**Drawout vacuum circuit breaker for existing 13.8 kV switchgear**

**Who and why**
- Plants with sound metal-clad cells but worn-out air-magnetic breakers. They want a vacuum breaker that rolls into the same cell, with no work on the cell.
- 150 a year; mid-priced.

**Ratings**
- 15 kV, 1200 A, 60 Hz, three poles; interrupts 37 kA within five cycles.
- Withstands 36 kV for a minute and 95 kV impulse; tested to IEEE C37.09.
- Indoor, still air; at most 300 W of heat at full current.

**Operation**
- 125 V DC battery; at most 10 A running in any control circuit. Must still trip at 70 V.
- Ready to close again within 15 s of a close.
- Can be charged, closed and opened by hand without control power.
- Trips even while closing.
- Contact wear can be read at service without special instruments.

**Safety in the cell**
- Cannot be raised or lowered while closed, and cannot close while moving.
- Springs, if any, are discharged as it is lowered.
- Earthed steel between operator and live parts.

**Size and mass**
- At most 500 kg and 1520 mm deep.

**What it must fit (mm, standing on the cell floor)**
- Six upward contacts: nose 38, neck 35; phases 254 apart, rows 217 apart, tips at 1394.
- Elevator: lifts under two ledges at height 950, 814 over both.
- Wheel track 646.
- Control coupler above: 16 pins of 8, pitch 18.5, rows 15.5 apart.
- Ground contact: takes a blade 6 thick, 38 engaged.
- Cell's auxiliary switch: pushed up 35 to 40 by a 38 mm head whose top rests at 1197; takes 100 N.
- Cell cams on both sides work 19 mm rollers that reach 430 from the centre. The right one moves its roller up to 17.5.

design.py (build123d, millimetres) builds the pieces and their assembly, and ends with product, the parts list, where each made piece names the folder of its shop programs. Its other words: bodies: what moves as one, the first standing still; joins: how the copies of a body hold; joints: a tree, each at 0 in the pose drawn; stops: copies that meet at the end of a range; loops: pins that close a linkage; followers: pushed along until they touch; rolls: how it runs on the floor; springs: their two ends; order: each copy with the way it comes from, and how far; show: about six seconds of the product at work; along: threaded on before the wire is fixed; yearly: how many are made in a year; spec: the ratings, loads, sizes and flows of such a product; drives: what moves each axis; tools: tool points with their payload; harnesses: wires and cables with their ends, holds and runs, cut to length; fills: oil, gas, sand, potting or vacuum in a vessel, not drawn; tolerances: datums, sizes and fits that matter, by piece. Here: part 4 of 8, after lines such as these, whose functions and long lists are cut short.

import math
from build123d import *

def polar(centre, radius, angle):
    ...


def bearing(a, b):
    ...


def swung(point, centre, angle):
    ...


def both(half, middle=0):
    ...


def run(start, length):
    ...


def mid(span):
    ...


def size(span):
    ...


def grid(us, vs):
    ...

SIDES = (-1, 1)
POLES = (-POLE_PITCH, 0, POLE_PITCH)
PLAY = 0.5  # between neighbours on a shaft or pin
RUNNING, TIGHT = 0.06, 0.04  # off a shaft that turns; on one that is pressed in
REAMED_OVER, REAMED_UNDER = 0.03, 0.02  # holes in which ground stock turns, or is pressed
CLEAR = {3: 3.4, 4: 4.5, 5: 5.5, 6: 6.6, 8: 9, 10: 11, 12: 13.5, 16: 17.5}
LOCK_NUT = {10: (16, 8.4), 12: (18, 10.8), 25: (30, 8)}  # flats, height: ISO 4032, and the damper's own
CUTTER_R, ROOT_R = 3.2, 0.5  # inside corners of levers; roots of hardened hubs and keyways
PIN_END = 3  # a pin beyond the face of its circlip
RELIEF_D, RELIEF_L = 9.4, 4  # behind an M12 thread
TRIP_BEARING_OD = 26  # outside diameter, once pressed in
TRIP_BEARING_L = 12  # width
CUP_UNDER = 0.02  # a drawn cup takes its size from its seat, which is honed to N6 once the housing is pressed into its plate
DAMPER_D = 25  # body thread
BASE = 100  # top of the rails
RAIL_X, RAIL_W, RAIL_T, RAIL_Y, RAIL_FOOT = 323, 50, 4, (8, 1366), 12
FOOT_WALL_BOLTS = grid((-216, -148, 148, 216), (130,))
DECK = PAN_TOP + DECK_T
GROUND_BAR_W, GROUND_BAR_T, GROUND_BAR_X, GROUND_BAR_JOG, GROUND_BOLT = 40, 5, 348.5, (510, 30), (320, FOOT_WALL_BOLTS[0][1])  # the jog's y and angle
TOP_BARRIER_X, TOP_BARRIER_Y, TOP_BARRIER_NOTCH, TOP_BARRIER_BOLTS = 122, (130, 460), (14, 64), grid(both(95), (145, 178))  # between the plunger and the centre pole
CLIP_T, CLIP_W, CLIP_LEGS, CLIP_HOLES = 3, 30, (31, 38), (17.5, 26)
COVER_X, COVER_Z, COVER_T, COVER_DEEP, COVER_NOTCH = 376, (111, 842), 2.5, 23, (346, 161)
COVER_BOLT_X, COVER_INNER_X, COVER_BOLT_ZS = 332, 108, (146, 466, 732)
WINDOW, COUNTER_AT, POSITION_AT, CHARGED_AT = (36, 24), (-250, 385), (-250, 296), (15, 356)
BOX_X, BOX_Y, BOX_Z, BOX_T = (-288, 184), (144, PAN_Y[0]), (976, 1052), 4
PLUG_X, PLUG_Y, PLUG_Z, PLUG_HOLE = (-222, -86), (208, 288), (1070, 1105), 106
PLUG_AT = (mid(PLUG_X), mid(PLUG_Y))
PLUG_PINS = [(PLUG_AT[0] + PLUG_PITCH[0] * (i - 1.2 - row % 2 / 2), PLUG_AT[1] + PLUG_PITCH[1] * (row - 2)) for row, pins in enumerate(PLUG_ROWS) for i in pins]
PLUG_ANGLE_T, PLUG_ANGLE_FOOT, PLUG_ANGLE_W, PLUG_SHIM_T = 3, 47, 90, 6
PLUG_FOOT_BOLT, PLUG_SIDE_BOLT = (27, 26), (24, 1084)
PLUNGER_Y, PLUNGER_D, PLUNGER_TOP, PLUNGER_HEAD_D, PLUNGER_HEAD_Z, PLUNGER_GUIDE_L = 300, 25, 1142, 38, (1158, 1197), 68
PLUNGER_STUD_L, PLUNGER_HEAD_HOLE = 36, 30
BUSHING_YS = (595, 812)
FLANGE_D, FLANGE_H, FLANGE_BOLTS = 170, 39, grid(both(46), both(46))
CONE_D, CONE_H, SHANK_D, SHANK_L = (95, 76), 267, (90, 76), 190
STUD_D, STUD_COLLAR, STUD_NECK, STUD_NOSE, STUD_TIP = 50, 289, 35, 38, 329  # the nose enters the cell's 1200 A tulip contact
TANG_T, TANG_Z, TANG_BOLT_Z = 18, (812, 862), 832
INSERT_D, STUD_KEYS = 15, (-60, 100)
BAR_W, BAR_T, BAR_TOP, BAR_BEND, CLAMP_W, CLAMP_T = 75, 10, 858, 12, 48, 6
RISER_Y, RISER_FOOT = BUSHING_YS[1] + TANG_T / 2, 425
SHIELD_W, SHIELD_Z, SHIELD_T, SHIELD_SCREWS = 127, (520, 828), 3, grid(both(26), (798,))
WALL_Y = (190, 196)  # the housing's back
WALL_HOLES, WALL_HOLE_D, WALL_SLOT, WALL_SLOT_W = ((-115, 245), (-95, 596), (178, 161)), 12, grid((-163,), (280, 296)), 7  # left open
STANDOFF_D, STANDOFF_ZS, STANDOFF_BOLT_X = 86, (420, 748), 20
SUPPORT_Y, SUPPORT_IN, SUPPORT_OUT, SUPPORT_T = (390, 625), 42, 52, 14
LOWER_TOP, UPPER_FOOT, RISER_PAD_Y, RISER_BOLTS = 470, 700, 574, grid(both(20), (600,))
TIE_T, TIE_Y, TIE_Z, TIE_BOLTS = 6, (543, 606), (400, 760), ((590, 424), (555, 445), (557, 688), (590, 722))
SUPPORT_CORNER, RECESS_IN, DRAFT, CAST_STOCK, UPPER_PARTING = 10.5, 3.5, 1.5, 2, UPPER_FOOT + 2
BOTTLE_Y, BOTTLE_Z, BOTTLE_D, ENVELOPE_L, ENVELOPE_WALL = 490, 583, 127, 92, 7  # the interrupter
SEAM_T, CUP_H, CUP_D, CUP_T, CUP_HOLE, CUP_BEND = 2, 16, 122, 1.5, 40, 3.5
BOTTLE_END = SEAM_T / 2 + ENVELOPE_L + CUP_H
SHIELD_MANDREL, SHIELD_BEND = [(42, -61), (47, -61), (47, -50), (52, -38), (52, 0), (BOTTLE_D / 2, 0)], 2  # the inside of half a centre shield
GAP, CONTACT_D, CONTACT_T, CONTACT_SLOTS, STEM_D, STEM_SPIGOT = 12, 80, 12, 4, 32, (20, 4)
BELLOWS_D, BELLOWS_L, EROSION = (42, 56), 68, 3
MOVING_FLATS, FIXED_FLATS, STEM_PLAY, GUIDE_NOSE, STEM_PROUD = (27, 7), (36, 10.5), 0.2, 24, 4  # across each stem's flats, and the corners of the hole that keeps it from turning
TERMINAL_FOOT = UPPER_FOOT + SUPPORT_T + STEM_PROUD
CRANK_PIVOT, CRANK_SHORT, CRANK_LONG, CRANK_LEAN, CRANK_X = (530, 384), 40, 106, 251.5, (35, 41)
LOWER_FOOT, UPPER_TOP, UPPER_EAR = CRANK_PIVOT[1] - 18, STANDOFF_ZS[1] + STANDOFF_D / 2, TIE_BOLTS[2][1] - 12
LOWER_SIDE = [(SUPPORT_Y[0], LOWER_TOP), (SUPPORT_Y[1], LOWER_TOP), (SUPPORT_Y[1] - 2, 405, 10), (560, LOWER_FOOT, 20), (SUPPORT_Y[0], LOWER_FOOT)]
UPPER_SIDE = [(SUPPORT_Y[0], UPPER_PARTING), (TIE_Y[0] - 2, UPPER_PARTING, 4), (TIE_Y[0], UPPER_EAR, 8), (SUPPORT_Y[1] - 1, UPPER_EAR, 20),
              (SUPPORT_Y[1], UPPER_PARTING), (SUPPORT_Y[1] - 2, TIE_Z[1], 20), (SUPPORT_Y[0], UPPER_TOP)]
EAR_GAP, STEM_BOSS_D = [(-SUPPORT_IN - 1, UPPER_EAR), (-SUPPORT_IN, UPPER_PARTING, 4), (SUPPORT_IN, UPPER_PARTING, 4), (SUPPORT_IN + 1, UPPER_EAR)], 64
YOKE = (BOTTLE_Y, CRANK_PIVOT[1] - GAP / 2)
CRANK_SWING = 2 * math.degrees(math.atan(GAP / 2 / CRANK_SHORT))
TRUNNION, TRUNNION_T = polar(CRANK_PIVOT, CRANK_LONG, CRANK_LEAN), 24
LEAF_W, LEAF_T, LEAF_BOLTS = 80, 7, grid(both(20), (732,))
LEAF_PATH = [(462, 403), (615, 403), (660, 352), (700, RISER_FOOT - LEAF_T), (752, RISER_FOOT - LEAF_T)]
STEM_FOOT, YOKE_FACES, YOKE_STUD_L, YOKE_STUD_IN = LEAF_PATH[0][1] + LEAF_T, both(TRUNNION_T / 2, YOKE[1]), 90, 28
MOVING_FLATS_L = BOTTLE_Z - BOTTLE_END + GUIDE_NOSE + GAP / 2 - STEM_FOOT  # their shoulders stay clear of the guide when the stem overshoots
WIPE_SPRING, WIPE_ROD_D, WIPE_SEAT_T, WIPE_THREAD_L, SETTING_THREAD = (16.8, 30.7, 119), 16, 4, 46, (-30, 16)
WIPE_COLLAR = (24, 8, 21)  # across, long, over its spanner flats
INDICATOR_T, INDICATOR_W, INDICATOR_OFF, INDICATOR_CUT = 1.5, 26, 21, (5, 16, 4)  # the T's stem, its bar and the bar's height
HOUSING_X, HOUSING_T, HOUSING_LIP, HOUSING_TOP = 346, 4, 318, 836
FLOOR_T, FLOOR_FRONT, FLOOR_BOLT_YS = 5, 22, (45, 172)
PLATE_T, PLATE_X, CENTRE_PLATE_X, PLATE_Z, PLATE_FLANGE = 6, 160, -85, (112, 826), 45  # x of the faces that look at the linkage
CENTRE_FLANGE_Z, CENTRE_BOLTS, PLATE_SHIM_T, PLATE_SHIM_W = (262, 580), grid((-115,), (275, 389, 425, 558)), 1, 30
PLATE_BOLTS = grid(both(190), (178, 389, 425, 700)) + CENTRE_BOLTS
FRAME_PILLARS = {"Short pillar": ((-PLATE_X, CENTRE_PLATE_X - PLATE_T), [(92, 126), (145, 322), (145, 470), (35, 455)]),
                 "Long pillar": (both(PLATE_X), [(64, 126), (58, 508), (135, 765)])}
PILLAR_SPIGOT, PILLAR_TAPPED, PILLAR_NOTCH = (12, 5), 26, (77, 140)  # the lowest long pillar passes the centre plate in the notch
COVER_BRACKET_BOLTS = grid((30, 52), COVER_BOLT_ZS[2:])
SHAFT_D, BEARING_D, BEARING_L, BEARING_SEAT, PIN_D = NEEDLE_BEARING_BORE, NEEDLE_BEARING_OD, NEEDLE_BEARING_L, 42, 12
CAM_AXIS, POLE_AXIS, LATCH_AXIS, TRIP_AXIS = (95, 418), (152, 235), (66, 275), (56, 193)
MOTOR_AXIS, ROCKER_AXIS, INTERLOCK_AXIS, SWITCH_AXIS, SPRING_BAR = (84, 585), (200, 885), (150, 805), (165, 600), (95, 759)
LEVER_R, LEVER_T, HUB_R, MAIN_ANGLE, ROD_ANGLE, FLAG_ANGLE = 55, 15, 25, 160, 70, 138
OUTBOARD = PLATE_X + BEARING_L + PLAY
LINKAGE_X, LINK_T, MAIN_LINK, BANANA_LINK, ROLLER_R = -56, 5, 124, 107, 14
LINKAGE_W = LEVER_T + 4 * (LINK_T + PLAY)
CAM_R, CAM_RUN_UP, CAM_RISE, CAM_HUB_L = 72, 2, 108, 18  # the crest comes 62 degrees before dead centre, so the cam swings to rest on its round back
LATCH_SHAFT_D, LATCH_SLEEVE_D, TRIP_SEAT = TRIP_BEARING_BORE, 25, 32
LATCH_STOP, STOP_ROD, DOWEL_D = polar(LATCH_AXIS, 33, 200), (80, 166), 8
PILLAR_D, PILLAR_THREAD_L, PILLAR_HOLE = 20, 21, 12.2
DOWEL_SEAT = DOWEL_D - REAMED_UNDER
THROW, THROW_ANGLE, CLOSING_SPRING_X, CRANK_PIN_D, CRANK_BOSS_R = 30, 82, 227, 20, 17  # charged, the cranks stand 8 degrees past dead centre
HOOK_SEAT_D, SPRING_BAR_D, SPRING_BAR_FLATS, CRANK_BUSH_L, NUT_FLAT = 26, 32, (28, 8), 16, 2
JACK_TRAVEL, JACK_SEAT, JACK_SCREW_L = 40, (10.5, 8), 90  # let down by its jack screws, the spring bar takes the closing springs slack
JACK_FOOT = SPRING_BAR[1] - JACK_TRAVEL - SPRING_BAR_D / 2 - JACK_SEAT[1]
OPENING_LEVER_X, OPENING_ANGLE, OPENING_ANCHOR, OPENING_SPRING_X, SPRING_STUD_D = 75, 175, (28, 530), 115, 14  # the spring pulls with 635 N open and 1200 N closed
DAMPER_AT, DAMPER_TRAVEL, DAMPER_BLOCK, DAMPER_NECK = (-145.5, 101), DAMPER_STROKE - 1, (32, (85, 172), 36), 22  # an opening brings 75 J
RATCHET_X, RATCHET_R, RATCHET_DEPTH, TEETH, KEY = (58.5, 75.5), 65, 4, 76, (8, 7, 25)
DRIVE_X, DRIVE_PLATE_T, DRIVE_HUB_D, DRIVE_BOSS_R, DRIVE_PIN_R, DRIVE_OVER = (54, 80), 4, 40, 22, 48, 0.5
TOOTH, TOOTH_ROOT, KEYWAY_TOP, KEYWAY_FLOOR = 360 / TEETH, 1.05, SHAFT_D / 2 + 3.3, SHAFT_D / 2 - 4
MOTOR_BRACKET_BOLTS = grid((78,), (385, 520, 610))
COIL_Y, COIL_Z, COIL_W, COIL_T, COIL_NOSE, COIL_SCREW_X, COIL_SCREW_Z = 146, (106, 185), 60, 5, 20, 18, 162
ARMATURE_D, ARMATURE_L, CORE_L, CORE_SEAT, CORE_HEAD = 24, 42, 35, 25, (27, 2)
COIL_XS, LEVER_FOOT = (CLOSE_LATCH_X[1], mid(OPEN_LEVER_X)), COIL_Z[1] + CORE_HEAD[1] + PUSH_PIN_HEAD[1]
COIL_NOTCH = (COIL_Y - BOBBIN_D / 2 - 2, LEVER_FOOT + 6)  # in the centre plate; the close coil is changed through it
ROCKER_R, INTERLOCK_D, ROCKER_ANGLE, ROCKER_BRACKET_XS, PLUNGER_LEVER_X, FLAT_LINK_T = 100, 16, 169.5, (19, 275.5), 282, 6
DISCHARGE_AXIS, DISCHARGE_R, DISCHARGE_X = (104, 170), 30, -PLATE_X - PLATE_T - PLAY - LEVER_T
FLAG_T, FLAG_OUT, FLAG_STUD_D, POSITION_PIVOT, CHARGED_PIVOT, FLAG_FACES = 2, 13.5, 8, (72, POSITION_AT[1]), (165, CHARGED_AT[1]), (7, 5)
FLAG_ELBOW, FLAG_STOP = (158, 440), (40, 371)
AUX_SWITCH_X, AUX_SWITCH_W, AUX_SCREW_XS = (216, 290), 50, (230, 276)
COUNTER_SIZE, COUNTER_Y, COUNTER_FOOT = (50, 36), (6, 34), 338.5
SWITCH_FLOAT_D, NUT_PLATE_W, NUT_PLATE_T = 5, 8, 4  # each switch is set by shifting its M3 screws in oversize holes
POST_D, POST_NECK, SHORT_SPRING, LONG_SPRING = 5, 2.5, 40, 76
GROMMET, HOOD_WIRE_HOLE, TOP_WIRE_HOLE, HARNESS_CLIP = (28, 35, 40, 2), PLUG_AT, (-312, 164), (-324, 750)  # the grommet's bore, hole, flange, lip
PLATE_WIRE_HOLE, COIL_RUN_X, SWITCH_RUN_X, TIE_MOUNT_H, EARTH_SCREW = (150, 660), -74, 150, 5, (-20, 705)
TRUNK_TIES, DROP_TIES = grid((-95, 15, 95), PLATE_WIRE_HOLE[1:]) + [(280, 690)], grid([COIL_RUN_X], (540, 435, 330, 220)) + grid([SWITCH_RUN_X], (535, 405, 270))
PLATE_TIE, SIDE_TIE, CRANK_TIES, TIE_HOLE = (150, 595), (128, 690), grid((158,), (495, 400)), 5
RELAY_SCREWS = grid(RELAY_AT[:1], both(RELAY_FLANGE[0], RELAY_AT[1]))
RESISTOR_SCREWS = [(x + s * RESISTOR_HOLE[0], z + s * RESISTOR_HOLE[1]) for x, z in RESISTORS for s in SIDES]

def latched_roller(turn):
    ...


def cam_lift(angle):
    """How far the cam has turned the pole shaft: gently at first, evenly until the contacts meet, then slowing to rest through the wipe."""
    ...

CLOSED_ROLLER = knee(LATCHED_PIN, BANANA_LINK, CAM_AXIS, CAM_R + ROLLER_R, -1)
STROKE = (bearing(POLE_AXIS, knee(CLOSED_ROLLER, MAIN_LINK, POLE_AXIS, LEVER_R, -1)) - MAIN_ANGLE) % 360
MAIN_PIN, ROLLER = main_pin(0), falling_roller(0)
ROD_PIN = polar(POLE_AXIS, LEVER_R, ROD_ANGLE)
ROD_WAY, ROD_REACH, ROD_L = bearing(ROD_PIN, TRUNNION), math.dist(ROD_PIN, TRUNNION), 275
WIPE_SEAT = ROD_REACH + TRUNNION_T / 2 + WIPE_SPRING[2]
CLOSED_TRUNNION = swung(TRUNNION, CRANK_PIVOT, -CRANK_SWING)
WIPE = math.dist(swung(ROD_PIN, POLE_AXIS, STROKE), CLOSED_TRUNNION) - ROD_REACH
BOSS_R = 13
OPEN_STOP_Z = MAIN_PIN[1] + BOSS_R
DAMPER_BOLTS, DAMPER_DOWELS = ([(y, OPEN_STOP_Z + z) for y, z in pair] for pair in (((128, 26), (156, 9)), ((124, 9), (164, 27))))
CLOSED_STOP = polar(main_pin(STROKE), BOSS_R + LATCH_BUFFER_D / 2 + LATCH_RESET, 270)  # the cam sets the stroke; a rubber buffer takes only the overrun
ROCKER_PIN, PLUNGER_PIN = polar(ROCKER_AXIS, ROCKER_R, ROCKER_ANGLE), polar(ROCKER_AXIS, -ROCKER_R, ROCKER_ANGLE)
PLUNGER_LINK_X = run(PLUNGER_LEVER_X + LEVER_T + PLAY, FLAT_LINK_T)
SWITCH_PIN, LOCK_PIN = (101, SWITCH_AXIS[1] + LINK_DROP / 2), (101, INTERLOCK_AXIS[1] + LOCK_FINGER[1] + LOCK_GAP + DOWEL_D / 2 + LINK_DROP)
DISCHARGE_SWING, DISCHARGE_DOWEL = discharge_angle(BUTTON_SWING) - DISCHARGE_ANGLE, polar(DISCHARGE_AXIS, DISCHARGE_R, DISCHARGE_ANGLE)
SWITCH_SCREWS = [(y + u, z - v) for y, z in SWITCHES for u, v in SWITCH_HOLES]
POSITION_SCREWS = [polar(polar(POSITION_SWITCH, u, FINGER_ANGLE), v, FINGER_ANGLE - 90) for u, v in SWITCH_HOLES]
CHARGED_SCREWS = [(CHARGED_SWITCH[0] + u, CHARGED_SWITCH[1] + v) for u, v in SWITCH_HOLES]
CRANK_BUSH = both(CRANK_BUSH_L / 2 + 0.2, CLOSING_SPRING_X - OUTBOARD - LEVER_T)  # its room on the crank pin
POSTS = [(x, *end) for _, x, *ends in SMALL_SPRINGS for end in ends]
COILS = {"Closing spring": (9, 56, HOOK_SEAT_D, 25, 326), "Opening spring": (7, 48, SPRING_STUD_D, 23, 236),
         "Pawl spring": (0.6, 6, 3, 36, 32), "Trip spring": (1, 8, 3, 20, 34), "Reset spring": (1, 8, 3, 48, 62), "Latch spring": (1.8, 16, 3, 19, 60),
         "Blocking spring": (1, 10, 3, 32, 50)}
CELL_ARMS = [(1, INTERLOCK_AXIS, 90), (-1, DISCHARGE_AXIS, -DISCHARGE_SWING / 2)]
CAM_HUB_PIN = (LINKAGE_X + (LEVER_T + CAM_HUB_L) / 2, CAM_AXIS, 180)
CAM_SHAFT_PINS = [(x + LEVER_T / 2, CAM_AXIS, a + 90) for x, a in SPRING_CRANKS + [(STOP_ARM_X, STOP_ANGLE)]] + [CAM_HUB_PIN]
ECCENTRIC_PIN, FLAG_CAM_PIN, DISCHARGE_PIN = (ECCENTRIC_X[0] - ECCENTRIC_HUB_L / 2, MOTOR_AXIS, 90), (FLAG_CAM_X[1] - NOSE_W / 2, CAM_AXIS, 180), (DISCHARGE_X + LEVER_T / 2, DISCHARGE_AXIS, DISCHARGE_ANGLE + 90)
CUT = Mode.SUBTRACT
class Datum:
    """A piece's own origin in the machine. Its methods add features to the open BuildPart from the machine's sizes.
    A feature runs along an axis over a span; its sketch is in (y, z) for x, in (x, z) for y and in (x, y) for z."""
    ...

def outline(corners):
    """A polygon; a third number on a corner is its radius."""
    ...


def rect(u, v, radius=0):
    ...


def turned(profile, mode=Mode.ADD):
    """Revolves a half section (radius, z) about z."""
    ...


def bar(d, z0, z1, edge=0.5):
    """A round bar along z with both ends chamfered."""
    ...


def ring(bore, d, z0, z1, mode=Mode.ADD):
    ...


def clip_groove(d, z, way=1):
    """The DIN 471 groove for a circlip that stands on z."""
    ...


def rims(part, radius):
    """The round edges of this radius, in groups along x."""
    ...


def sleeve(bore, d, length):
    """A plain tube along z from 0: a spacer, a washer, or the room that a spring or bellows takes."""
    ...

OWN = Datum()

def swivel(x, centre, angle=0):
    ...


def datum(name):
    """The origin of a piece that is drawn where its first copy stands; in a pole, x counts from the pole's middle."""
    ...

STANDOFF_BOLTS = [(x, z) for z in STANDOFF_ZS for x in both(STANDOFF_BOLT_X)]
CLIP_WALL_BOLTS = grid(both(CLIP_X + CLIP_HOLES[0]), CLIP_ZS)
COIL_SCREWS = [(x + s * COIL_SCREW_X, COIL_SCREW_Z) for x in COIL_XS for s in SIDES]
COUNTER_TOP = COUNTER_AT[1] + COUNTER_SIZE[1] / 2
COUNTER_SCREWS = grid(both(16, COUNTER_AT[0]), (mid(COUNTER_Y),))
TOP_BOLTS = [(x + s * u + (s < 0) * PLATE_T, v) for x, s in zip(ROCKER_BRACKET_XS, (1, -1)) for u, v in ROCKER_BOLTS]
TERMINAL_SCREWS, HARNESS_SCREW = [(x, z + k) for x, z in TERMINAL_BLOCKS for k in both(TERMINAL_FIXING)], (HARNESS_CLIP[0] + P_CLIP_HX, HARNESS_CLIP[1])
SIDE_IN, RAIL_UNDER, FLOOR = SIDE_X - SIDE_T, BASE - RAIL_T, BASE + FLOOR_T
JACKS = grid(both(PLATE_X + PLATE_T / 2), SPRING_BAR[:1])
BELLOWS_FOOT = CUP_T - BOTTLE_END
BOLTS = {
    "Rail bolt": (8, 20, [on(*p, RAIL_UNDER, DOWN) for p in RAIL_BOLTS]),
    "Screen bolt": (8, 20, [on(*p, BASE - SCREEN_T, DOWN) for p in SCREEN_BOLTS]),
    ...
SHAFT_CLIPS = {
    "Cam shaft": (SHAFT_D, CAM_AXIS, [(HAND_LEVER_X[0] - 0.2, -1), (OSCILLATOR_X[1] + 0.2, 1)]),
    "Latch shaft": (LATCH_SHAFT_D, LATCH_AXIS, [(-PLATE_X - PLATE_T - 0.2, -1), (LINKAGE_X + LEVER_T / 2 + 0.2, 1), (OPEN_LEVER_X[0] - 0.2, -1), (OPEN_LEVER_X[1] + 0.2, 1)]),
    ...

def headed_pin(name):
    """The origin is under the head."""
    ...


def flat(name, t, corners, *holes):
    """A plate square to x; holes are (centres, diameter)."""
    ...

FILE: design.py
def make_plug_block():
    o = datum("Plug block")
    with BuildPart() as piece:
        o.pad("x", PLUG_X, rect(PLUG_Y, PLUG_Z, 3))
        o.holes("z", PLUG_Z, PLUG_PINS, 6)
        for x in (PLUG_X[0], PLUG_X[1] - 22):
            o.holes("x", run(x, 22), grid(both(PLUG_SIDE_BOLT[0], PLUG_AT[1]), PLUG_SIDE_BOLT[1:]), 6)
    return piece.part


def make_plug_pin():
    """Ball-nosed, with a solder cup under the block; the shank is knurled where it is pressed in."""
    shank, tail = (6 + TIGHT) / 2, -size(PLUG_Z) - 3
    with BuildPart() as piece:
        turned([(0, 20), (4, 20, 3), (4, 14), (3.2, 12), (3.6, 5), (5.5, 1.5), (5.5, 0), (shank, 0), (shank, tail + 1), (2.5, tail), (1.25, tail), (1.25, tail + 7), (0, tail + 7)])
    return piece.part


def make_plug_angle():
    foot = BOX_Z[1] + PLUG_SHIM_T
    with BuildPart() as piece:
        OWN.fold("y", both(PLUG_ANGLE_W / 2), [(0, PLUG_Z[1] - foot), (0, 0), (PLUG_ANGLE_FOOT, 0)], PLUG_ANGLE_T)
        OWN.holes("x", (0, PLUG_ANGLE_T), grid(both(PLUG_SIDE_BOLT[0]), [PLUG_SIDE_BOLT[1] - foot]), CLEAR[6])
        OWN.arms("z", (0, PLUG_ANGLE_T), *[[(x, y, CLEAR[8] / 2) for x in both(6, PLUG_FOOT_BOLT[0])] for y in both(PLUG_FOOT_BOLT[1])], mode=CUT)
    return piece.part


def make_plug_shim():
    with BuildPart() as piece:
        OWN.block(both(PLUG_ANGLE_FOOT - PLUG_FOOT_BOLT[0]), both(PLUG_ANGLE_W / 2), (0, PLUG_SHIM_T))
        OWN.holes("z", (0, PLUG_SHIM_T), grid([0], both(PLUG_FOOT_BOLT[1])), CLEAR[8])
    return piece.part


def make_plunger_guide():
    with BuildPart() as piece:
        ring(PLUNGER_D, 32, 0, BOX_T + 1)
        ring(PLUNGER_D, 38, BOX_T + 1 - PLUNGER_GUIDE_L, 0)
    return piece.part


def make_plunger():
    top, pin = PLUNGER_TOP - PLUNGER_PIN[1], PLUNGER_PIN[0] - PLUNGER_Y
    with BuildPart() as piece:
        bar(PLUNGER_D - 0.2, -BOSS_R, top, 1)
        bar(12, top - 1, top + PLUNGER_STUD_L, 1)
        ring(RELIEF_D, 13, top, top + RELIEF_L, CUT)
        for s in SIDES:
            OWN.block((s * FLAT_LINK_T / 2, s * PLUNGER_D), both(PLUNGER_D), (-BOSS_R, 20), CUT)
        OWN.arms("x", both(PLUNGER_D), [(pin - 0.3, 0, PIN_D / 2 + 0.05), (0.3, 0, PIN_D / 2 + 0.05)], mode=CUT)
    return piece.part


def make_plunger_head():
    """Screwed on to suit the cell's auxiliary switch, and locked by the nut under it."""
    with BuildPart() as piece:
        bar(PLUNGER_HEAD_D, 0, size(PLUNGER_HEAD_Z), 1)
        OWN.holes("z", (0, PLUNGER_HEAD_HOLE), [(0, 0)], 12)
    return piece.part


# ---------------------------------------------------------------- bushings and poles

def stud_grip(low, high):
    """The stud's side where the resin grips it, with two keying grooves."""
    r = STUD_D / 2
    return [(r, low), *[p for z in STUD_KEYS for p in ((r, z - 8), (r - 2, z - 5), (r - 2, z + 5), (r, z + 8))], (r, high)]


def insert_side():
    r = INSERT_D / 2
    return [(r, 0), (r, 14), (r - 1, 15), (r - 1, FLANGE_H - 15), (r, FLANGE_H - 14), (r, FLANGE_H)]


def insert_room():
    with BuildPart() as room:
        turned([(0, 0), *insert_side(), (0, FLANGE_H)])
    return room.part


def make_bushing():
    room = insert_room()
    with BuildPart() as piece:
        turned([*stud_grip(-SHANK_L, CONE_H), (CONE_D[1] / 2, CONE_H, 4), (CONE_D[0] / 2, FLANGE_H, 3), (FLANGE_D / 2, FLANGE_H, 3),
                (FLANGE_D / 2, 0), (SHANK_D[0] / 2, 0), (SHANK_D[1] / 2, -SHANK_L, 4)])
        with Locations(*FLANGE_BOLTS):
            add(room, mode=CUT)
    return piece.part


def make_primary_stud():
    o, low, neck, nose = Datum(z=DECK), TANG_Z[0] - DECK, STUD_NECK / 2, STUD_NOSE / 2
    with BuildPart() as piece:
        turned([(0, low), *stud_grip(low, STUD_COLLAR - 1), (STUD_D / 2 - 1, STUD_COLLAR), (neck, STUD_COLLAR, 1), (neck, STUD_TIP - 23, 10),
                (nose + 0.6, STUD_TIP - 12, 16), (13.5, STUD_TIP, 2), (0, STUD_TIP)])
        for s in SIDES:
            o.block(both(STUD_D), (s * TANG_T / 2, s * STUD_D), TANG_Z, CUT)
        o.holes("y", both(TANG_T), [(0, TANG_BOLT_Z)], CLEAR[12])
    return piece.part


def make_insert():
    with BuildPart() as piece:
        turned([(5, 0), *insert_side(), (5, FLANGE_H)])
    return piece.part


def make_clamp_plate():
    with BuildPart() as piece:
        OWN.pad("y", (0, CLAMP_T), rect(both(CLAMP_W / 2), both(TANG_BOLT_Z - TANG_Z[0]), 3))
        OWN.holes("y", (0, CLAMP_T), [(0, 0)], CLEAR[12])
    return piece.part


def make_riser():
    o, leg, upright = datum("Riser"), run(RISER_FOOT, BAR_T), run(RISER_Y, BAR_T)
    with BuildPart() as piece:
        o.fold("x", both(BAR_W / 2), [(RISER_PAD_Y, RISER_FOOT), (upright[1], RISER_FOOT), (upright[1], BAR_TOP)], BAR_T, BAR_BEND)
        o.holes("z", leg, RISER_BOLTS, 8)
        o.holes("z", leg, LEAF_BOLTS, 10)
        o.holes("y", upright, SHIELD_SCREWS, 5)
        o.holes("y", upright, [(0, TANG_BOLT_Z)], CLEAR[12])
    return piece.part

def make_riser_shield():
    o, sheet = datum("Riser shield"), (RISER_Y - SHIELD_T, RISER_Y)
    with BuildPart() as piece:
        o.pad("y", sheet, rect(both(SHIELD_W / 2), SHIELD_Z))
        o.pad("y", sheet, rect(both(STUD_D / 2 + 3), (TANG_Z[0] - 3, BAR_TOP), 4), CUT)
        o.holes("y", sheet, SHIELD_SCREWS, CLEAR[5])
    return piece.part


def make_upper_terminal():
    o, leg, upright = datum("Upper terminal"), run(TERMINAL_FOOT, BAR_T), run(BUSHING_YS[0] + TANG_T / 2, BAR_T)
    with BuildPart() as piece:
        o.fold("x", both(BAR_W / 2), [(BOTTLE_Y - 35, leg[0]), (upright[1], leg[0]), (upright[1], BAR_TOP)], BAR_T, BAR_BEND)
        o.holes("z", leg, [(0, BOTTLE_Y)], CLEAR[16])
        o.holes("y", upright, [(0, TANG_BOLT_Z)], CLEAR[12])
    return piece.part


def make_standoff():
    length, r, room = SUPPORT_Y[0] - WALL_Y[1], STANDOFF_D / 2, insert_room()
    waists = [p for k in range(4) for z in [length / 2 + 26 * (k - 1.5)] for p in ((r, z - 9, 2), (r - 10, z - 5, 3), (r - 10, z + 5, 3), (r, z + 9, 2))]
    with BuildPart() as piece:
        turned([(0, 0), (r, 0, 2), *waists, (r, length, 2), (0, length)])
        with Locations(*[(x, 0, z) for x in both(STANDOFF_BOLT_X) for z in (0, length - FLANGE_H)]):
            add(room, mode=CUT)
    return piece.part


def drafted(corners, level, height, edge=0):
    """A cast form that narrows from its outline at the level; its far edges take the radius edge."""
    with BuildPart(mode=Mode.PRIVATE) as form:
        extrude(Plane.XY.offset(level) * outline(corners), height, taper=DRAFT)
        if edge:
            fillet(form.edges().group_by(Axis.Z)[-1 if height > 0 else 0], edge)
    return form.part


def support_pocket(inset=0, rear=SUPPORT_Y[1] + 30):
    """The plan of the trough in a support, about the interrupter's axis."""
    return rect(both(SUPPORT_IN - inset), (SUPPORT_Y[0] + SUPPORT_T + inset - BOTTLE_Y, rear - BOTTLE_Y), SUPPORT_CORNER)


def support_recess():
    pad = RISER_FOOT + BAR_T - LOWER_TOP
    return drafted(support_pocket(RECESS_IN, RISER_PAD_Y), pad - RECESS_IN, RECESS_IN - pad - SUPPORT_T, 5)


def make_lower_support():
    o, front, under, pad, recess = datum("Lower support"), SUPPORT_Y[0], LOWER_TOP - SUPPORT_T, RISER_FOOT + BAR_T, support_recess()
    with BuildPart() as piece:
        o.pad("x", both(SUPPORT_OUT), LOWER_SIDE)
        OWN.pad("z", (LOWER_FOOT - LOWER_TOP, pad - LOWER_TOP), support_pocket(), CUT)
        add(recess, mode=CUT)
        o.holes("z", (under, LOWER_TOP), [(0, BOTTLE_Y)], 44)
        o.holes("z", (pad, LOWER_TOP), RISER_BOLTS, CLEAR[8])
        o.holes("z", (RISER_FOOT + BOLTS["Riser bolt"][1], LOWER_TOP), RISER_BOLTS, 24)
        o.holes("y", run(front, SUPPORT_T), STANDOFF_BOLTS[:2], CLEAR[10])
        o.holes("x", both(SUPPORT_OUT), [CRANK_PIVOT], PIN_D)
        o.holes("x", both(SUPPORT_OUT), TIE_BOLTS[:2], 8)
    return piece.part


def stem_boss():
    """Adds the boss under the upper support, as it is cast."""
    r, root = STEM_BOSS_D / 2, UPPER_PARTING - UPPER_FOOT
    turned([(0, -CAST_STOCK), (r - 0.1, -CAST_STOCK), (r + 0.1, root, 2.5), (r + 4, root), (r + 4, root + 1), (0, root + 1)])


def flatted_hole(d, flats, corner):
    return rect(both((flats + STEM_PLAY) / 2), both((d + STEM_PLAY) / 2), corner)


def two_flats(flats, span):
    for s in SIDES:
        OWN.block((s * flats / 2, s * flats), both(flats), span, CUT)


def make_upper_support():
    o, front = datum("Upper support"), SUPPORT_Y[0]
    with BuildPart() as piece:
        o.pad("x", both(SUPPORT_OUT), UPPER_SIDE)
        o.pad("y", SUPPORT_Y, EAR_GAP, CUT)
        stem_boss()
        OWN.holes("z", (-CAST_STOCK, 0), [(0, 0)], STEM_BOSS_D + 6)
        OWN.pad("z", (SUPPORT_T, UPPER_TOP - UPPER_FOOT), support_pocket(), CUT)
        OWN.pad("z", (0, SUPPORT_T), flatted_hole(CUP_HOLE, *FIXED_FLATS), CUT)
        o.holes("y", run(front, SUPPORT_T), STANDOFF_BOLTS[2:], CLEAR[10])
        o.holes("x", both(SUPPORT_OUT), TIE_BOLTS[2:], 8)
    return piece.part


def make_tie_bar():
    return flat("Tie bar", TIE_T, rect(TIE_Y, TIE_Z, 4), (TIE_BOLTS, CLEAR[8]))


def make_envelope():
    return sleeve(BOTTLE_D - 2 * ENVELOPE_WALL, BOTTLE_D, ENVELOPE_L)


def cup(hole, d, height, t):
    """A spun cup that stands on its floor."""
    r = d / 2
    with BuildPart() as piece:
        turned([(hole / 2, 0), (r, 0, CUP_BEND + t), (r, height), (r - t, height), (r - t, t, CUP_BEND), (hole / 2, t)])
    return piece.part


def make_end_cup():
    """Kovar shrinks with the alumina from the braze. The furnace jig centres it on the envelope."""
    return cup(CUP_HOLE, CUP_D, CUP_H, CUP_T)


def make_end_shield():
    return cup(80, 108, 32, 1)


def make_bellows_shield():
    return cup(STEM_D + 0.1, 68, 30, 1)


def make_centre_shield():
    """Two stand flange to flange between the envelopes and catch the arc's vapour; the soft copper yields as the braze cools."""
    with BuildPart(mode=Mode.PRIVATE) as strip:
        OWN.fold("y", (0, 1), SHIELD_MANDREL[::-1], SEAM_T / 2, SHIELD_BEND)
    with BuildPart() as piece:
        revolve(strip.faces().sort_by(Axis.Y)[0], Axis.Z)
    return piece.part


def contact(hand):
    """The face is at z = 0. Face to face, the slots of a right and a left hand lie over each other and drive the arc round the rim."""
    r = CONTACT_D / 2
    with BuildPart() as piece:
        turned([(0, 1.5), (11, 1.5), (12.5, 0), (24, 0), (r, 2, 2), (r, CONTACT_T, 2), (0, CONTACT_T)])
        OWN.holes("z", (CONTACT_T - STEM_SPIGOT[1], CONTACT_T), [(0, 0)], STEM_SPIGOT[0])
        OWN.arms("z", (0, CONTACT_T), *[[(*swung(p, (0, 0), 360 * k / CONTACT_SLOTS), 2) for p in ((20, 0), (24, hand * r))] for k in range(CONTACT_SLOTS)], mode=CUT)
    return piece.part


def make_contact():
    return contact(1)


def make_moving_contact():
    return contact(-1)


def make_fixed_stem():
    """Its end stands proud of the upper support, so that the terminal bears on it alone; the flats take the stem bolt's torque."""
    foot = GAP / 2 + CONTACT_T
    cap, seat, top = BOTTLE_END - foot, UPPER_FOOT - BOTTLE_Z - foot, TERMINAL_FOOT - BOTTLE_Z - foot
    with BuildPart() as piece:
        bar(STEM_SPIGOT[0] - 0.1, -STEM_SPIGOT[1], 1)
        bar(STEM_D, 0, cap)
        bar(CUP_HOLE - 0.1, cap - 8, top)
        bar(54, cap, seat)
        two_flats(FIXED_FLATS[0], (seat, top))
        OWN.holes("z", (top - 36, top), [(0, 0)], 16)
    return piece.part


def make_moving_stem():
    """The flats run in the guide and keep the bellows from twisting; below it they take a spanner while the yoke nut is tightened."""
    top, flange = BOTTLE_Z - GAP / 2 - CONTACT_T - STEM_FOOT, BOTTLE_Z + BELLOWS_FOOT + BELLOWS_L - STEM_FOOT
    with BuildPart() as piece:
        bar(STEM_D, 0, top)
        bar(STEM_SPIGOT[0] - 0.1, top - 1, top + STEM_SPIGOT[1])
        bar(BELLOWS_D[1] + 2, flange, flange + 3)
        ring(STEM_D - 0.6, STEM_D + 1, *run(LOWER_TOP - SUPPORT_T - GAP - EROSION - STEM_FOOT, EROSION), CUT)  # this mark goes into the guide as the contacts wear
        two_flats(MOVING_FLATS[0], (0, MOVING_FLATS_L))
        OWN.holes("z", (0, 34), [(0, 0)], 12)
    return piece.part


def make_stem_guide():
    seat = BOTTLE_Z - BOTTLE_END - LOWER_TOP
    with BuildPart() as piece:
        for d, span in ((43.9, (-SUPPORT_T, 0)), (68, (0, seat)), (CUP_HOLE - 0.2, run(seat, GUIDE_NOSE))):
            OWN.rounds("z", span, [(0, 0)], d)
        OWN.pad("z", (-SUPPORT_T, seat + GUIDE_NOSE), flatted_hole(STEM_D, *MOVING_FLATS), CUT)
    return piece.part


def make_leaf_connector():
    """A pack of tinned copper leaves, which the yoke nut clamps on the stem's silvered end; drawn as one solid"""
    o = datum("Leaf connector")
    with BuildPart() as piece:
        o.fold("x", both(LEAF_W / 2), LEAF_PATH, LEAF_T)
        o.holes("z", run(LEAF_PATH[0][1], LEAF_T), [(0, BOTTLE_Y)], CLEAR[12])
        o.holes("z", run(LEAF_PATH[-1][1], LEAF_T), LEAF_BOLTS, CLEAR[10])
    return piece.part


def cross_head(bore):
    """Round bar with two flats and a journal at each end."""
    with BuildPart() as piece:
        OWN.rounds("x", both(CRANK_X[0] - PLAY), [(0, 0)], 36)
        OWN.rounds("x", both(CRANK_X[1]), [(0, 0)], PIN_D - RUNNING)
        for s in SIDES:
            OWN.block(both(CRANK_X[0]), both(20), (s * TRUNNION_T / 2, s * 20), CUT)
        OWN.holes("z", both(TRUNNION_T), [(0, 0)], bore)
    return piece.part


def make_stem_yoke():
    return cross_head(CLEAR[12])


def make_yoke_spacer():
    return sleeve(12.5, STEM_D, LEAF_PATH[0][1] - YOKE_FACES[1])


def make_trunnion():
    return cross_head(WIPE_ROD_D)


def make_bell_crank():
    o = datum("Bell crank")
    plate, way = run(o.origin.X, size(CRANK_X)), bearing(CRANK_PIVOT, YOKE)
    with BuildPart() as piece:
        o.arms("x", plate, [(*YOKE, BOSS_R + 1), (*CRANK_PIVOT, 17), (*TRUNNION, BOSS_R)], [(*TRUNNION, BOSS_R - 1), (*YOKE, BOSS_R)])
        o.pad("x", plate, [YOKE, CRANK_PIVOT, TRUNNION])
        o.holes("x", plate, [CRANK_PIVOT], 18)
        o.holes("x", plate, [TRUNNION], PIN_D)
        o.arms("x", plate, [(*polar(YOKE, k, way), PIN_D / 2 + 0.05) for k in both(1)], mode=CUT)
    return piece.part


def make_crank_hub():
    with BuildPart() as piece:
        bar(24, *both(CRANK_X[0]))
        bar(18 + TIGHT, *both(SUPPORT_IN - PLAY))
        OWN.holes("z", both(SUPPORT_IN), [(0, 0)], PIN_D)
    return piece.part


def make_pivot_pin():
    return headed_pin("Pivot pin")


def make_push_rod():
    ribs = [p for z in range(100, 221, 40) for p in ((16, z - 6), (20, z - 2), (20, z + 2), (16, z + 6))]
    with BuildPart() as piece:
        turned([(0, -18), (17, -18), (20, -15), (20, 32), (16, 40), *ribs, (16, ROD_L), (0, ROD_L)])
        OWN.pad("y", both(20), rect(both(LEVER_T / 2 + PLAY), (-30, 30), 6), CUT)
        for s in SIDES:
            OWN.block((s * LINKAGE_W / 2, s * 20), both(20), (-18, 40), CUT)
        OWN.holes("x", both(20), [(0, 0)], PIN_D)
        OWN.holes("z", (ROD_L - 36, ROD_L), [(0, 0)], 12)
    return piece.part


def make_wipe_rod():
    """It is screwed in or out of the push rod to set the pole's gap and wipe, and locked by the setting nut.
    The wipe nut is on by four turns before it meets the free spring; a spanner on the collar holds the rod."""
    collar, seat = ROD_REACH - TRUNNION_T / 2 - ROD_L, WIPE_SEAT - ROD_L
    with BuildPart() as piece:
        bar(12, SETTING_THREAD[0], seat + WIPE_THREAD_L, 1)
        ring(RELIEF_D, 13, *run(SETTING_THREAD[1], RELIEF_L), CUT)
        bar(WIPE_ROD_D - RUNNING, SETTING_THREAD[1] + RELIEF_L, seat)
        bar(WIPE_COLLAR[0], collar - WIPE_COLLAR[1], collar)
        two_flats(WIPE_COLLAR[2], run(collar, -WIPE_COLLAR[1]))
    return piece.part


def make_wipe_spring():
    return sleeve(*WIPE_SPRING)


def make_spring_seat():
    return sleeve(12.5, 32, WIPE_SEAT_T)


def make_wipe_indicator():
    """With the breaker closed, the trunnion shows in the stem of the T until the contacts are worn out."""
    (stem, wide, high), strip = INDICATOR_CUT, run(-INDICATOR_OFF, -INDICATOR_T)
    unloaded = -WIPE_SEAT_T - WIPE_SPRING[2]
    new = unloaded + round(WIPE)
    worn_trunnion = swung(CLOSED_TRUNNION, CRANK_PIVOT, CRANK_SWING / 2 - math.degrees(math.atan((GAP / 2 + EROSION) / CRANK_SHORT)))
    worn = unloaded + round(math.dist(swung(ROD_PIN, POLE_AXIS, STROKE), worn_trunnion) - ROD_REACH, 1)
    with BuildPart() as piece:
        OWN.fold("x", both(INDICATOR_W / 2), [(strip[0], unloaded - 2 * high), (strip[0], 0), (INDICATOR_W / 2, 0)], INDICATOR_T)
        OWN.holes("z", (0, INDICATOR_T), [(0, 0)], CLEAR[12])
        OWN.block(both(stem / 2), strip, (worn, new), CUT)
        OWN.block(both(wide / 2), strip, (worn - high, worn), CUT)
    return piece.part


def make_bellows():
    return sleeve(*BELLOWS_D, BELLOWS_L)


# ---------------------------------------------------------------- housing

def post_holes(o, span, copy):
    if posts := [p for _, holder, p, *_ in POSTS if holder == copy]:
        o.holes("x", span, posts, POST_D)


def make_housing_floor():
    o = datum("Housing floor")
    with BuildPart() as piece:
        o.block(both(HOUSING_X), (FLOOR_FRONT, WALL_Y[1]), (BASE, FLOOR))
        o.holes("z", (BASE, FLOOR), grid(both(RAIL_X), FLOOR_BOLT_YS), CLEAR[8])
        o.holes("z", (BASE, FLOOR), grid(COIL_XS, [COIL_Y]), ARMATURE_D + 4)
    return piece.part


def make_housing_back():
    o = datum("Housing back")
    with BuildPart() as piece:
        o.block(both(HOUSING_X), WALL_Y, (FLOOR, HOUSING_TOP))
        o.holes("y", WALL_Y, grid(POLES, [round(ROD_PIN[1]) + 2]), 54)
        o.holes("y", WALL_Y, [(pole + x, z) for pole in POLES for x, z in STANDOFF_BOLTS], CLEAR[10])
        o.holes("y", WALL_Y, PLATE_BOLTS + MOTOR_BRACKET_BOLTS + FOOT_WALL_BOLTS + [GROUND_BOLT], 8)
        o.holes("y", WALL_Y, CLIP_WALL_BOLTS, 6)
        o.holes("y", WALL_Y, WALL_HOLES, WALL_HOLE_D)
        o.arms("y", WALL_Y, [(*p, WALL_SLOT_W / 2) for p in WALL_SLOT], mode=CUT)
        o.holes("y", WALL_Y, grid(AUX_SCREW_XS, SWITCH_AXIS[1:]) + COIL_SCREWS, CLEAR[6])
        o.holes("y", WALL_Y, TERMINAL_SCREWS + RELAY_SCREWS, 4)
        o.holes("y", WALL_Y, RESISTOR_SCREWS, 3)
        o.holes("y", WALL_Y, [HARNESS_SCREW, EARTH_SCREW, *TRUNK_TIES, *DROP_TIES], 5)
    return piece.part


def housing_side(name, s):
    o = datum(name)
    with BuildPart() as piece:
        o.fold("z", (FLOOR, HOUSING_TOP), [(s * HOUSING_LIP, COVER_T), (s * HOUSING_X, COVER_T), (s * HOUSING_X, WALL_Y[0])][::s], HOUSING_T)
        o.holes("y", run(COVER_T, HOUSING_T), grid([s * COVER_BOLT_X], COVER_BOLT_ZS), 8)
        o.pad("x", both(HOUSING_X), rect((60, 116), (770, 794), 6), CUT)  # for the lifting yoke
        o.holes("x", both(HOUSING_X), [axis for side, axis, _ in CELL_ARMS if side == s], INTERLOCK_D + 0.2)
        if s > 0:
            o.holes("x", both(HOUSING_X), POSITION_SCREWS, SWITCH_FLOAT_D)
            o.holes("x", both(HOUSING_X), [SIDE_TIE], TIE_HOLE)
    return piece.part


def make_left_housing_side():
    return housing_side("Left housing side", -1)


def make_right_housing_side():
    return housing_side("Right housing side", 1)


def make_housing_top():
    o, sheet = datum("Housing top"), (HOUSING_TOP - HOUSING_T, HOUSING_TOP)
    with BuildPart() as piece:
        o.block(both(HOUSING_X - HOUSING_T), (12, WALL_Y[0]), sheet)
        o.pad("z", sheet, rect(both(17, mid(PLUNGER_LINK_X)), both(20, LOCK_PIN[0]), 4), CUT)
        o.holes("z", sheet, TOP_BOLTS, 8)
        o.holes("z", sheet, TOP_BARRIER_BOLTS, 6)
        o.holes("z", sheet, JACKS, CLEAR[12])  # for the jack screws' key
        o.holes("z", sheet, [TOP_WIRE_HOLE], GROMMET[1])
    return piece.part


def pillar_seats(x):
    """The places of the pillars that end on the plate at x."""
    return [p for span, spots in FRAME_PILLARS.values() if min(abs(x - end) for end in span) <= PLATE_T for p in spots]


def mechanism_plate(name, s):
    """s is the way of the rear flange and of the bearing housings."""
    o = datum(name)
    face, (low, top), centre = o.origin.X, PLATE_Z, name.startswith("Centre")
    web, front = (face, face + s * PLATE_T), COVER_T + PLATE_T + 9
    flange, back = (CENTRE_FLANGE_Z, WALL_Y[0] - PLATE_SHIM_T) if centre else ((158, top), WALL_Y[0])
    with BuildPart() as piece:
        o.fold("z", flange, [(face + s * PLATE_FLANGE, back), (face, back), (face, 150)][::s], PLATE_T, 8)
        if centre:
            o.pad("x", web, [(front, PILLAR_NOTCH[1]), (*PILLAR_NOTCH, 10), (PILLAR_NOTCH[0], low), (COIL_NOTCH[0], low), (*COIL_NOTCH, 5), (175, COIL_NOTCH[1]),
                             (183, 210), (183, 246), (174, 256), (174, flange[1]), (150, flange[1]), (135, 490, 20), (front, 470, 10)])
            o.holes("x", web, [LATCH_STOP], PILLAR_HOLE)
        else:
            o.pad("x", web, rect((front, 175), PLATE_Z))
            o.holes("x", web, COVER_BRACKET_BOLTS, 6)
            o.arms("x", web, [(SPRING_BAR[0], z, SPRING_BAR_FLATS[0] / 2 + 0.25) for z in (SPRING_BAR[1] - JACK_TRAVEL, top)], mode=CUT)
            o.block(web, both(JACK_SEAT[0] / 2, SPRING_BAR[0]), (JACK_FOOT, SPRING_BAR[1]), CUT)
            o.holes("x", web, [PLATE_WIRE_HOLE], GROMMET[1])
            o.holes("x", web, [PLATE_TIE], TIE_HOLE)
            o.holes("x", web, [INTERLOCK_AXIS], INTERLOCK_D + (0.2 if s < 0 else 4))  # the shaft runs in the left plate and the housing's right side only
        o.holes("y", (back - PLATE_T, back), [p for p in PLATE_BOLTS if 0 < s * (p[0] - face) < PLATE_FLANGE], CLEAR[8])
        o.holes("x", web, [CAM_AXIS, POLE_AXIS], BEARING_SEAT)
        o.holes("x", web, pillar_seats(face), PILLAR_SPIGOT[0])
        post_holes(o, web, name + "-1")
        if s < 0:
            o.holes("x", web, [LATCH_AXIS], LATCH_SHAFT_D)
            o.holes("x", web, [STOP_ROD], DOWEL_D + 0.1)
        if s < 0 and not centre:
            o.holes("x", web, [CLOSED_STOP], PIN_D - REAMED_UNDER)
            o.holes("x", web, DAMPER_DOWELS, DOWEL_D)
            o.holes("x", web, [POSITION_PIVOT], FLAG_STUD_D)
            o.holes("x", web, [DISCHARGE_AXIS], INTERLOCK_D + 0.2)
            o.arc_slot(web, DISCHARGE_AXIS, DISCHARGE_DOWEL, DISCHARGE_SWING, DOWEL_D + 0.3)
            o.holes("x", web, DAMPER_BOLTS, CLEAR[8])
            o.pad("x", web, rect(both(12, DAMPER_AT[1]), run(OPEN_STOP_Z + DAMPER_BLOCK[2] - 2, LOCK_NUT[DAMPER_D][1] + 4), 2), CUT)  # for the damper's nut
        else:
            o.holes("x", web, [TRIP_AXIS], TRIP_SEAT)
        if s > 0:
            o.holes("x", web, [CHARGED_PIVOT], FLAG_STUD_D)
            o.holes("x", web, [FLAG_STOP], DOWEL_SEAT)
            o.holes("x", web, [OPENING_ANCHOR], PILLAR_HOLE)
            o.holes("x", web, SWITCH_SCREWS + CHARGED_SCREWS, SWITCH_FLOAT_D)
            o.holes("x", web, CRANK_TIES, TIE_HOLE)
    return piece.part


def make_left_mechanism_plate():
    return mechanism_plate("Left mechanism plate", -1)


def make_centre_mechanism_plate():
    return mechanism_plate("Centre mechanism plate", -1)


def make_right_mechanism_plate():
    return mechanism_plate("Right mechanism plate", 1)


def frame_pillar(name):
    length, (spigot, reach) = size(FRAME_PILLARS[name][0]), PILLAR_SPIGOT
    with BuildPart() as piece:
        bar(PILLAR_D, 0, length)
        bar(spigot - RUNNING, -reach, length + reach)
        for span in (run(-reach, PILLAR_TAPPED), run(length + reach, -PILLAR_TAPPED)):
            OWN.holes("z", span, [(0, 0)], 8)
    return piece.part


def make_short_pillar():
    return frame_pillar("Short pillar")


def make_long_pillar():
    return frame_pillar("Long pillar")


def make_plate_shim():
    """Chosen from 0.5 to 1.5 thick to fill the gap behind the centre plate, so that bolting the frame to the wall doesn't strain it."""
    o, sheet = datum("Plate shim"), run(WALL_Y[0], -PLATE_SHIM_T)
    with BuildPart() as piece:
        o.block(both(PLATE_SHIM_W / 2, CENTRE_BOLTS[0][0]), sheet, CENTRE_FLANGE_Z)
        o.holes("y", sheet, CENTRE_BOLTS, CLEAR[10])
    return piece.part


def make_cover_bracket():
    o, z = datum("Cover bracket"), COVER_BOLT_ZS[2]
    with BuildPart() as piece:
        o.fold("z", both(CLIP_W / 2, z), [(-PLATE_X, COVER_BRACKET_BOLTS[1][0] + 11), (-PLATE_X, COVER_T), (14 - COVER_INNER_X, COVER_T)], HOUSING_T)
        o.holes("x", run(-PLATE_X, HOUSING_T), COVER_BRACKET_BOLTS, CLEAR[6])
        o.holes("y", run(COVER_T, HOUSING_T), [(-COVER_INNER_X, z)], 8)
    return piece.part


def bearing_housing(seat, flange, cup_d, length):
    with BuildPart() as piece:
        bar(seat + TIGHT, 0, length)
        bar(seat + flange, PLATE_T, length)
        OWN.holes("z", (0, length), [(0, 0)], cup_d - CUP_UNDER)
    return piece.part


def make_bearing_housing():
    return bearing_housing(BEARING_SEAT, 5, BEARING_D, BEARING_L)


def make_trip_bearing_housing():
    return bearing_housing(TRIP_SEAT, 4, TRIP_BEARING_OD, TRIP_BEARING_L)


def make_counter_shelf():
    o, sheet = datum("Counter shelf"), run(COUNTER_TOP, CLIP_T)
    with BuildPart() as piece:
        o.block((HOUSING_T - HOUSING_X, COUNTER_AT[0] + COUNTER_SIZE[0] / 2), (11, COUNTER_Y[1]), sheet)
        o.holes("z", sheet, COUNTER_SCREWS, CLEAR[4])
    return piece.part


# ---------------------------------------------------------------- charging and closing

def shaft(name, d, span, pins):
    """Adds a shaft along x with its circlip grooves and cross holes."""
    o = datum(name)
    with BuildPart(mode=Mode.PRIVATE) as blank:
        bar(d, *span, 1)
        for x, s in SHAFT_CLIPS.get(name, [[]])[-1]:
            clip_groove(round(d), x, s)
    add(blank.part, rotation=(0, 90, 0))
    for pin, pin_d in pins:
        o.cross_hole(*pin, pin_d, 2 * d)


def pinned_lever(reach, boss, hole, hub=HUB_R, bore=SHAFT_D, pin=8):
    """A lever along y, held on its shaft by a spring pin."""
    plate = (0, LEVER_T)
    with BuildPart() as piece:
        OWN.arms("x", plate, [(0, 0, hub), (reach, 0, boss)])
        OWN.holes("x", plate, [(0, 0)], bore)
        OWN.holes("x", plate, [(reach, 0)], hole)
        OWN.cross_hole(LEVER_T / 2, (0, 0), 90, pin, 3 * hub)
    return piece.part


def shaft_keyway(x, length, turn=0):
    """DIN 6885, in a shaft along x; unturned it looks up."""
    with BuildSketch(Plane(swivel(x, (0, 0), turn) * Pos(0, 0, KEYWAY_FLOOR))) as seat:
        SlotCenterToCenter(length, KEY[0])
    extrude(seat.sketch, KEY[1], mode=CUT)


def make_cam_shaft():
    with BuildPart() as piece:
        shaft("Cam shaft", SHAFT_D - 0.01, both(OUTBOARD + LEVER_T), [(p, 8) for p in CAM_SHAFT_PINS] + [(FLAG_CAM_PIN, 5)])
        shaft_keyway(mid(DRIVE_X), KEY[2])
    return piece.part


def make_closing_cam():
    """The flank turns the pole shaft and the round back holds it closed; charged, the roller lies under the nose."""
    o, plate = datum("Closing cam"), both(LEVER_T / 2, LINKAGE_X)

    def centre(turn):
        return swung(latched_roller(cam_lift(turn)), CAM_AXIS, turn + 180)

    turns = [CAM_RUN_UP + CAM_RISE * k / 30 for k in range(-1, 31)]
    flank = [polar(centre(t), ROLLER_R + 0.05, bearing(centre(t - 0.1), centre(t + 0.1)) + 90) for t in turns]
    crest = polar(CAM_AXIS, CAM_R, bearing(CAM_AXIS, flank[-1]) + 1)
    pocket = polar(flank[0], ROLLER_R + 1, bearing(flank[0], centre(turns[0])))
    nose = bearing(CAM_AXIS, CLOSED_ROLLER) + 180 + 3
    with BuildSketch() as lobe:
        with BuildLine():
            Spline(*flank[:-1], crest)
            ThreePointArc(crest, polar(CAM_AXIS, CAM_R, nose - 90), polar(CAM_AXIS, CAM_R, nose))
            Line(polar(CAM_AXIS, CAM_R, nose), flank[0])
        make_face()
    with BuildPart() as piece:
        o.push("x", plate, lobe.sketch)
        o.arc_slot(plate, swung(MAIN_PIN, CAM_AXIS, 180), pocket, bearing(MAIN_PIN, ROLLER) - bearing(MAIN_PIN, latched_roller(0)), 2 * ROLLER_R + 2)
        o.rounds("x", run(plate[1], CAM_HUB_L), [CAM_AXIS], 2 * HUB_R)
        fillet(rims(piece.part, HUB_R)[0], ROOT_R)
        o.holes("x", (plate[0], plate[1] + CAM_HUB_L), [CAM_AXIS], SHAFT_D)
        o.cross_hole(*CAM_HUB_PIN, 8, 3 * HUB_R)
    return piece.part

def make_spring_crank():
    return pinned_lever(THROW, CRANK_BOSS_R, 18)


def make_crank_pin():
    with BuildPart() as piece:
        bar(18 + TIGHT, -LEVER_T, 1)
        bar(CRANK_PIN_D + 4, 0, CRANK_BUSH[0])
        bar(CRANK_PIN_D - RUNNING, 1, CRANK_BUSH[1] + PIN_END)
        clip_groove(CRANK_PIN_D, CRANK_BUSH[1])
    return piece.part


def make_crank_bush():
    """The closing spring's hook lies still in its groove, and the greased crank pin turns in it."""
    groove = COILS["Closing spring"][0] / 2 + 0.3
    with BuildPart() as piece:
        ring(CRANK_PIN_D, SPRING_BAR_D, *both(CRANK_BUSH_L / 2))
        Torus(HOOK_SEAT_D / 2 + groove, groove, mode=CUT)
    return piece.part


def make_spring_stud():
    """Pressed in, with a groove for the opening spring's hook."""
    reach, groove = OPENING_SPRING_X - OPENING_LEVER_X - LEVER_T, COILS["Opening spring"][0] / 2 + 1
    with BuildPart() as piece:
        bar(PIN_D + TIGHT, -LEVER_T, 1)
        bar(PILLAR_D, 0, reach + groove + 4)
        ring(SPRING_STUD_D, PILLAR_D + 1, *both(groove, reach), CUT)
    return piece.part


def pillar(length):
    """Adds a round pillar whose shoulder an M12 nut draws against a plate."""
    bar(12, -PILLAR_THREAD_L, 1, 1)
    ring(RELIEF_D, 13, -PLATE_T, RELIEF_L - PLATE_T - 1, CUT)
    bar(PILLAR_D, 0, length)


def make_spring_anchor():
    """Two nuts on its flats hold the eye bolt that tensions the opening spring."""
    seat = both(PILLAR_D / 2 + 1, PLATE_X - OPENING_SPRING_X)
    with BuildPart() as piece:
        pillar(seat[1])
        two_flats(PILLAR_D - 2 * NUT_FLAT, seat)
        OWN.holes("x", both(PILLAR_D), [(0, mid(seat))], 10.5)
    return piece.part
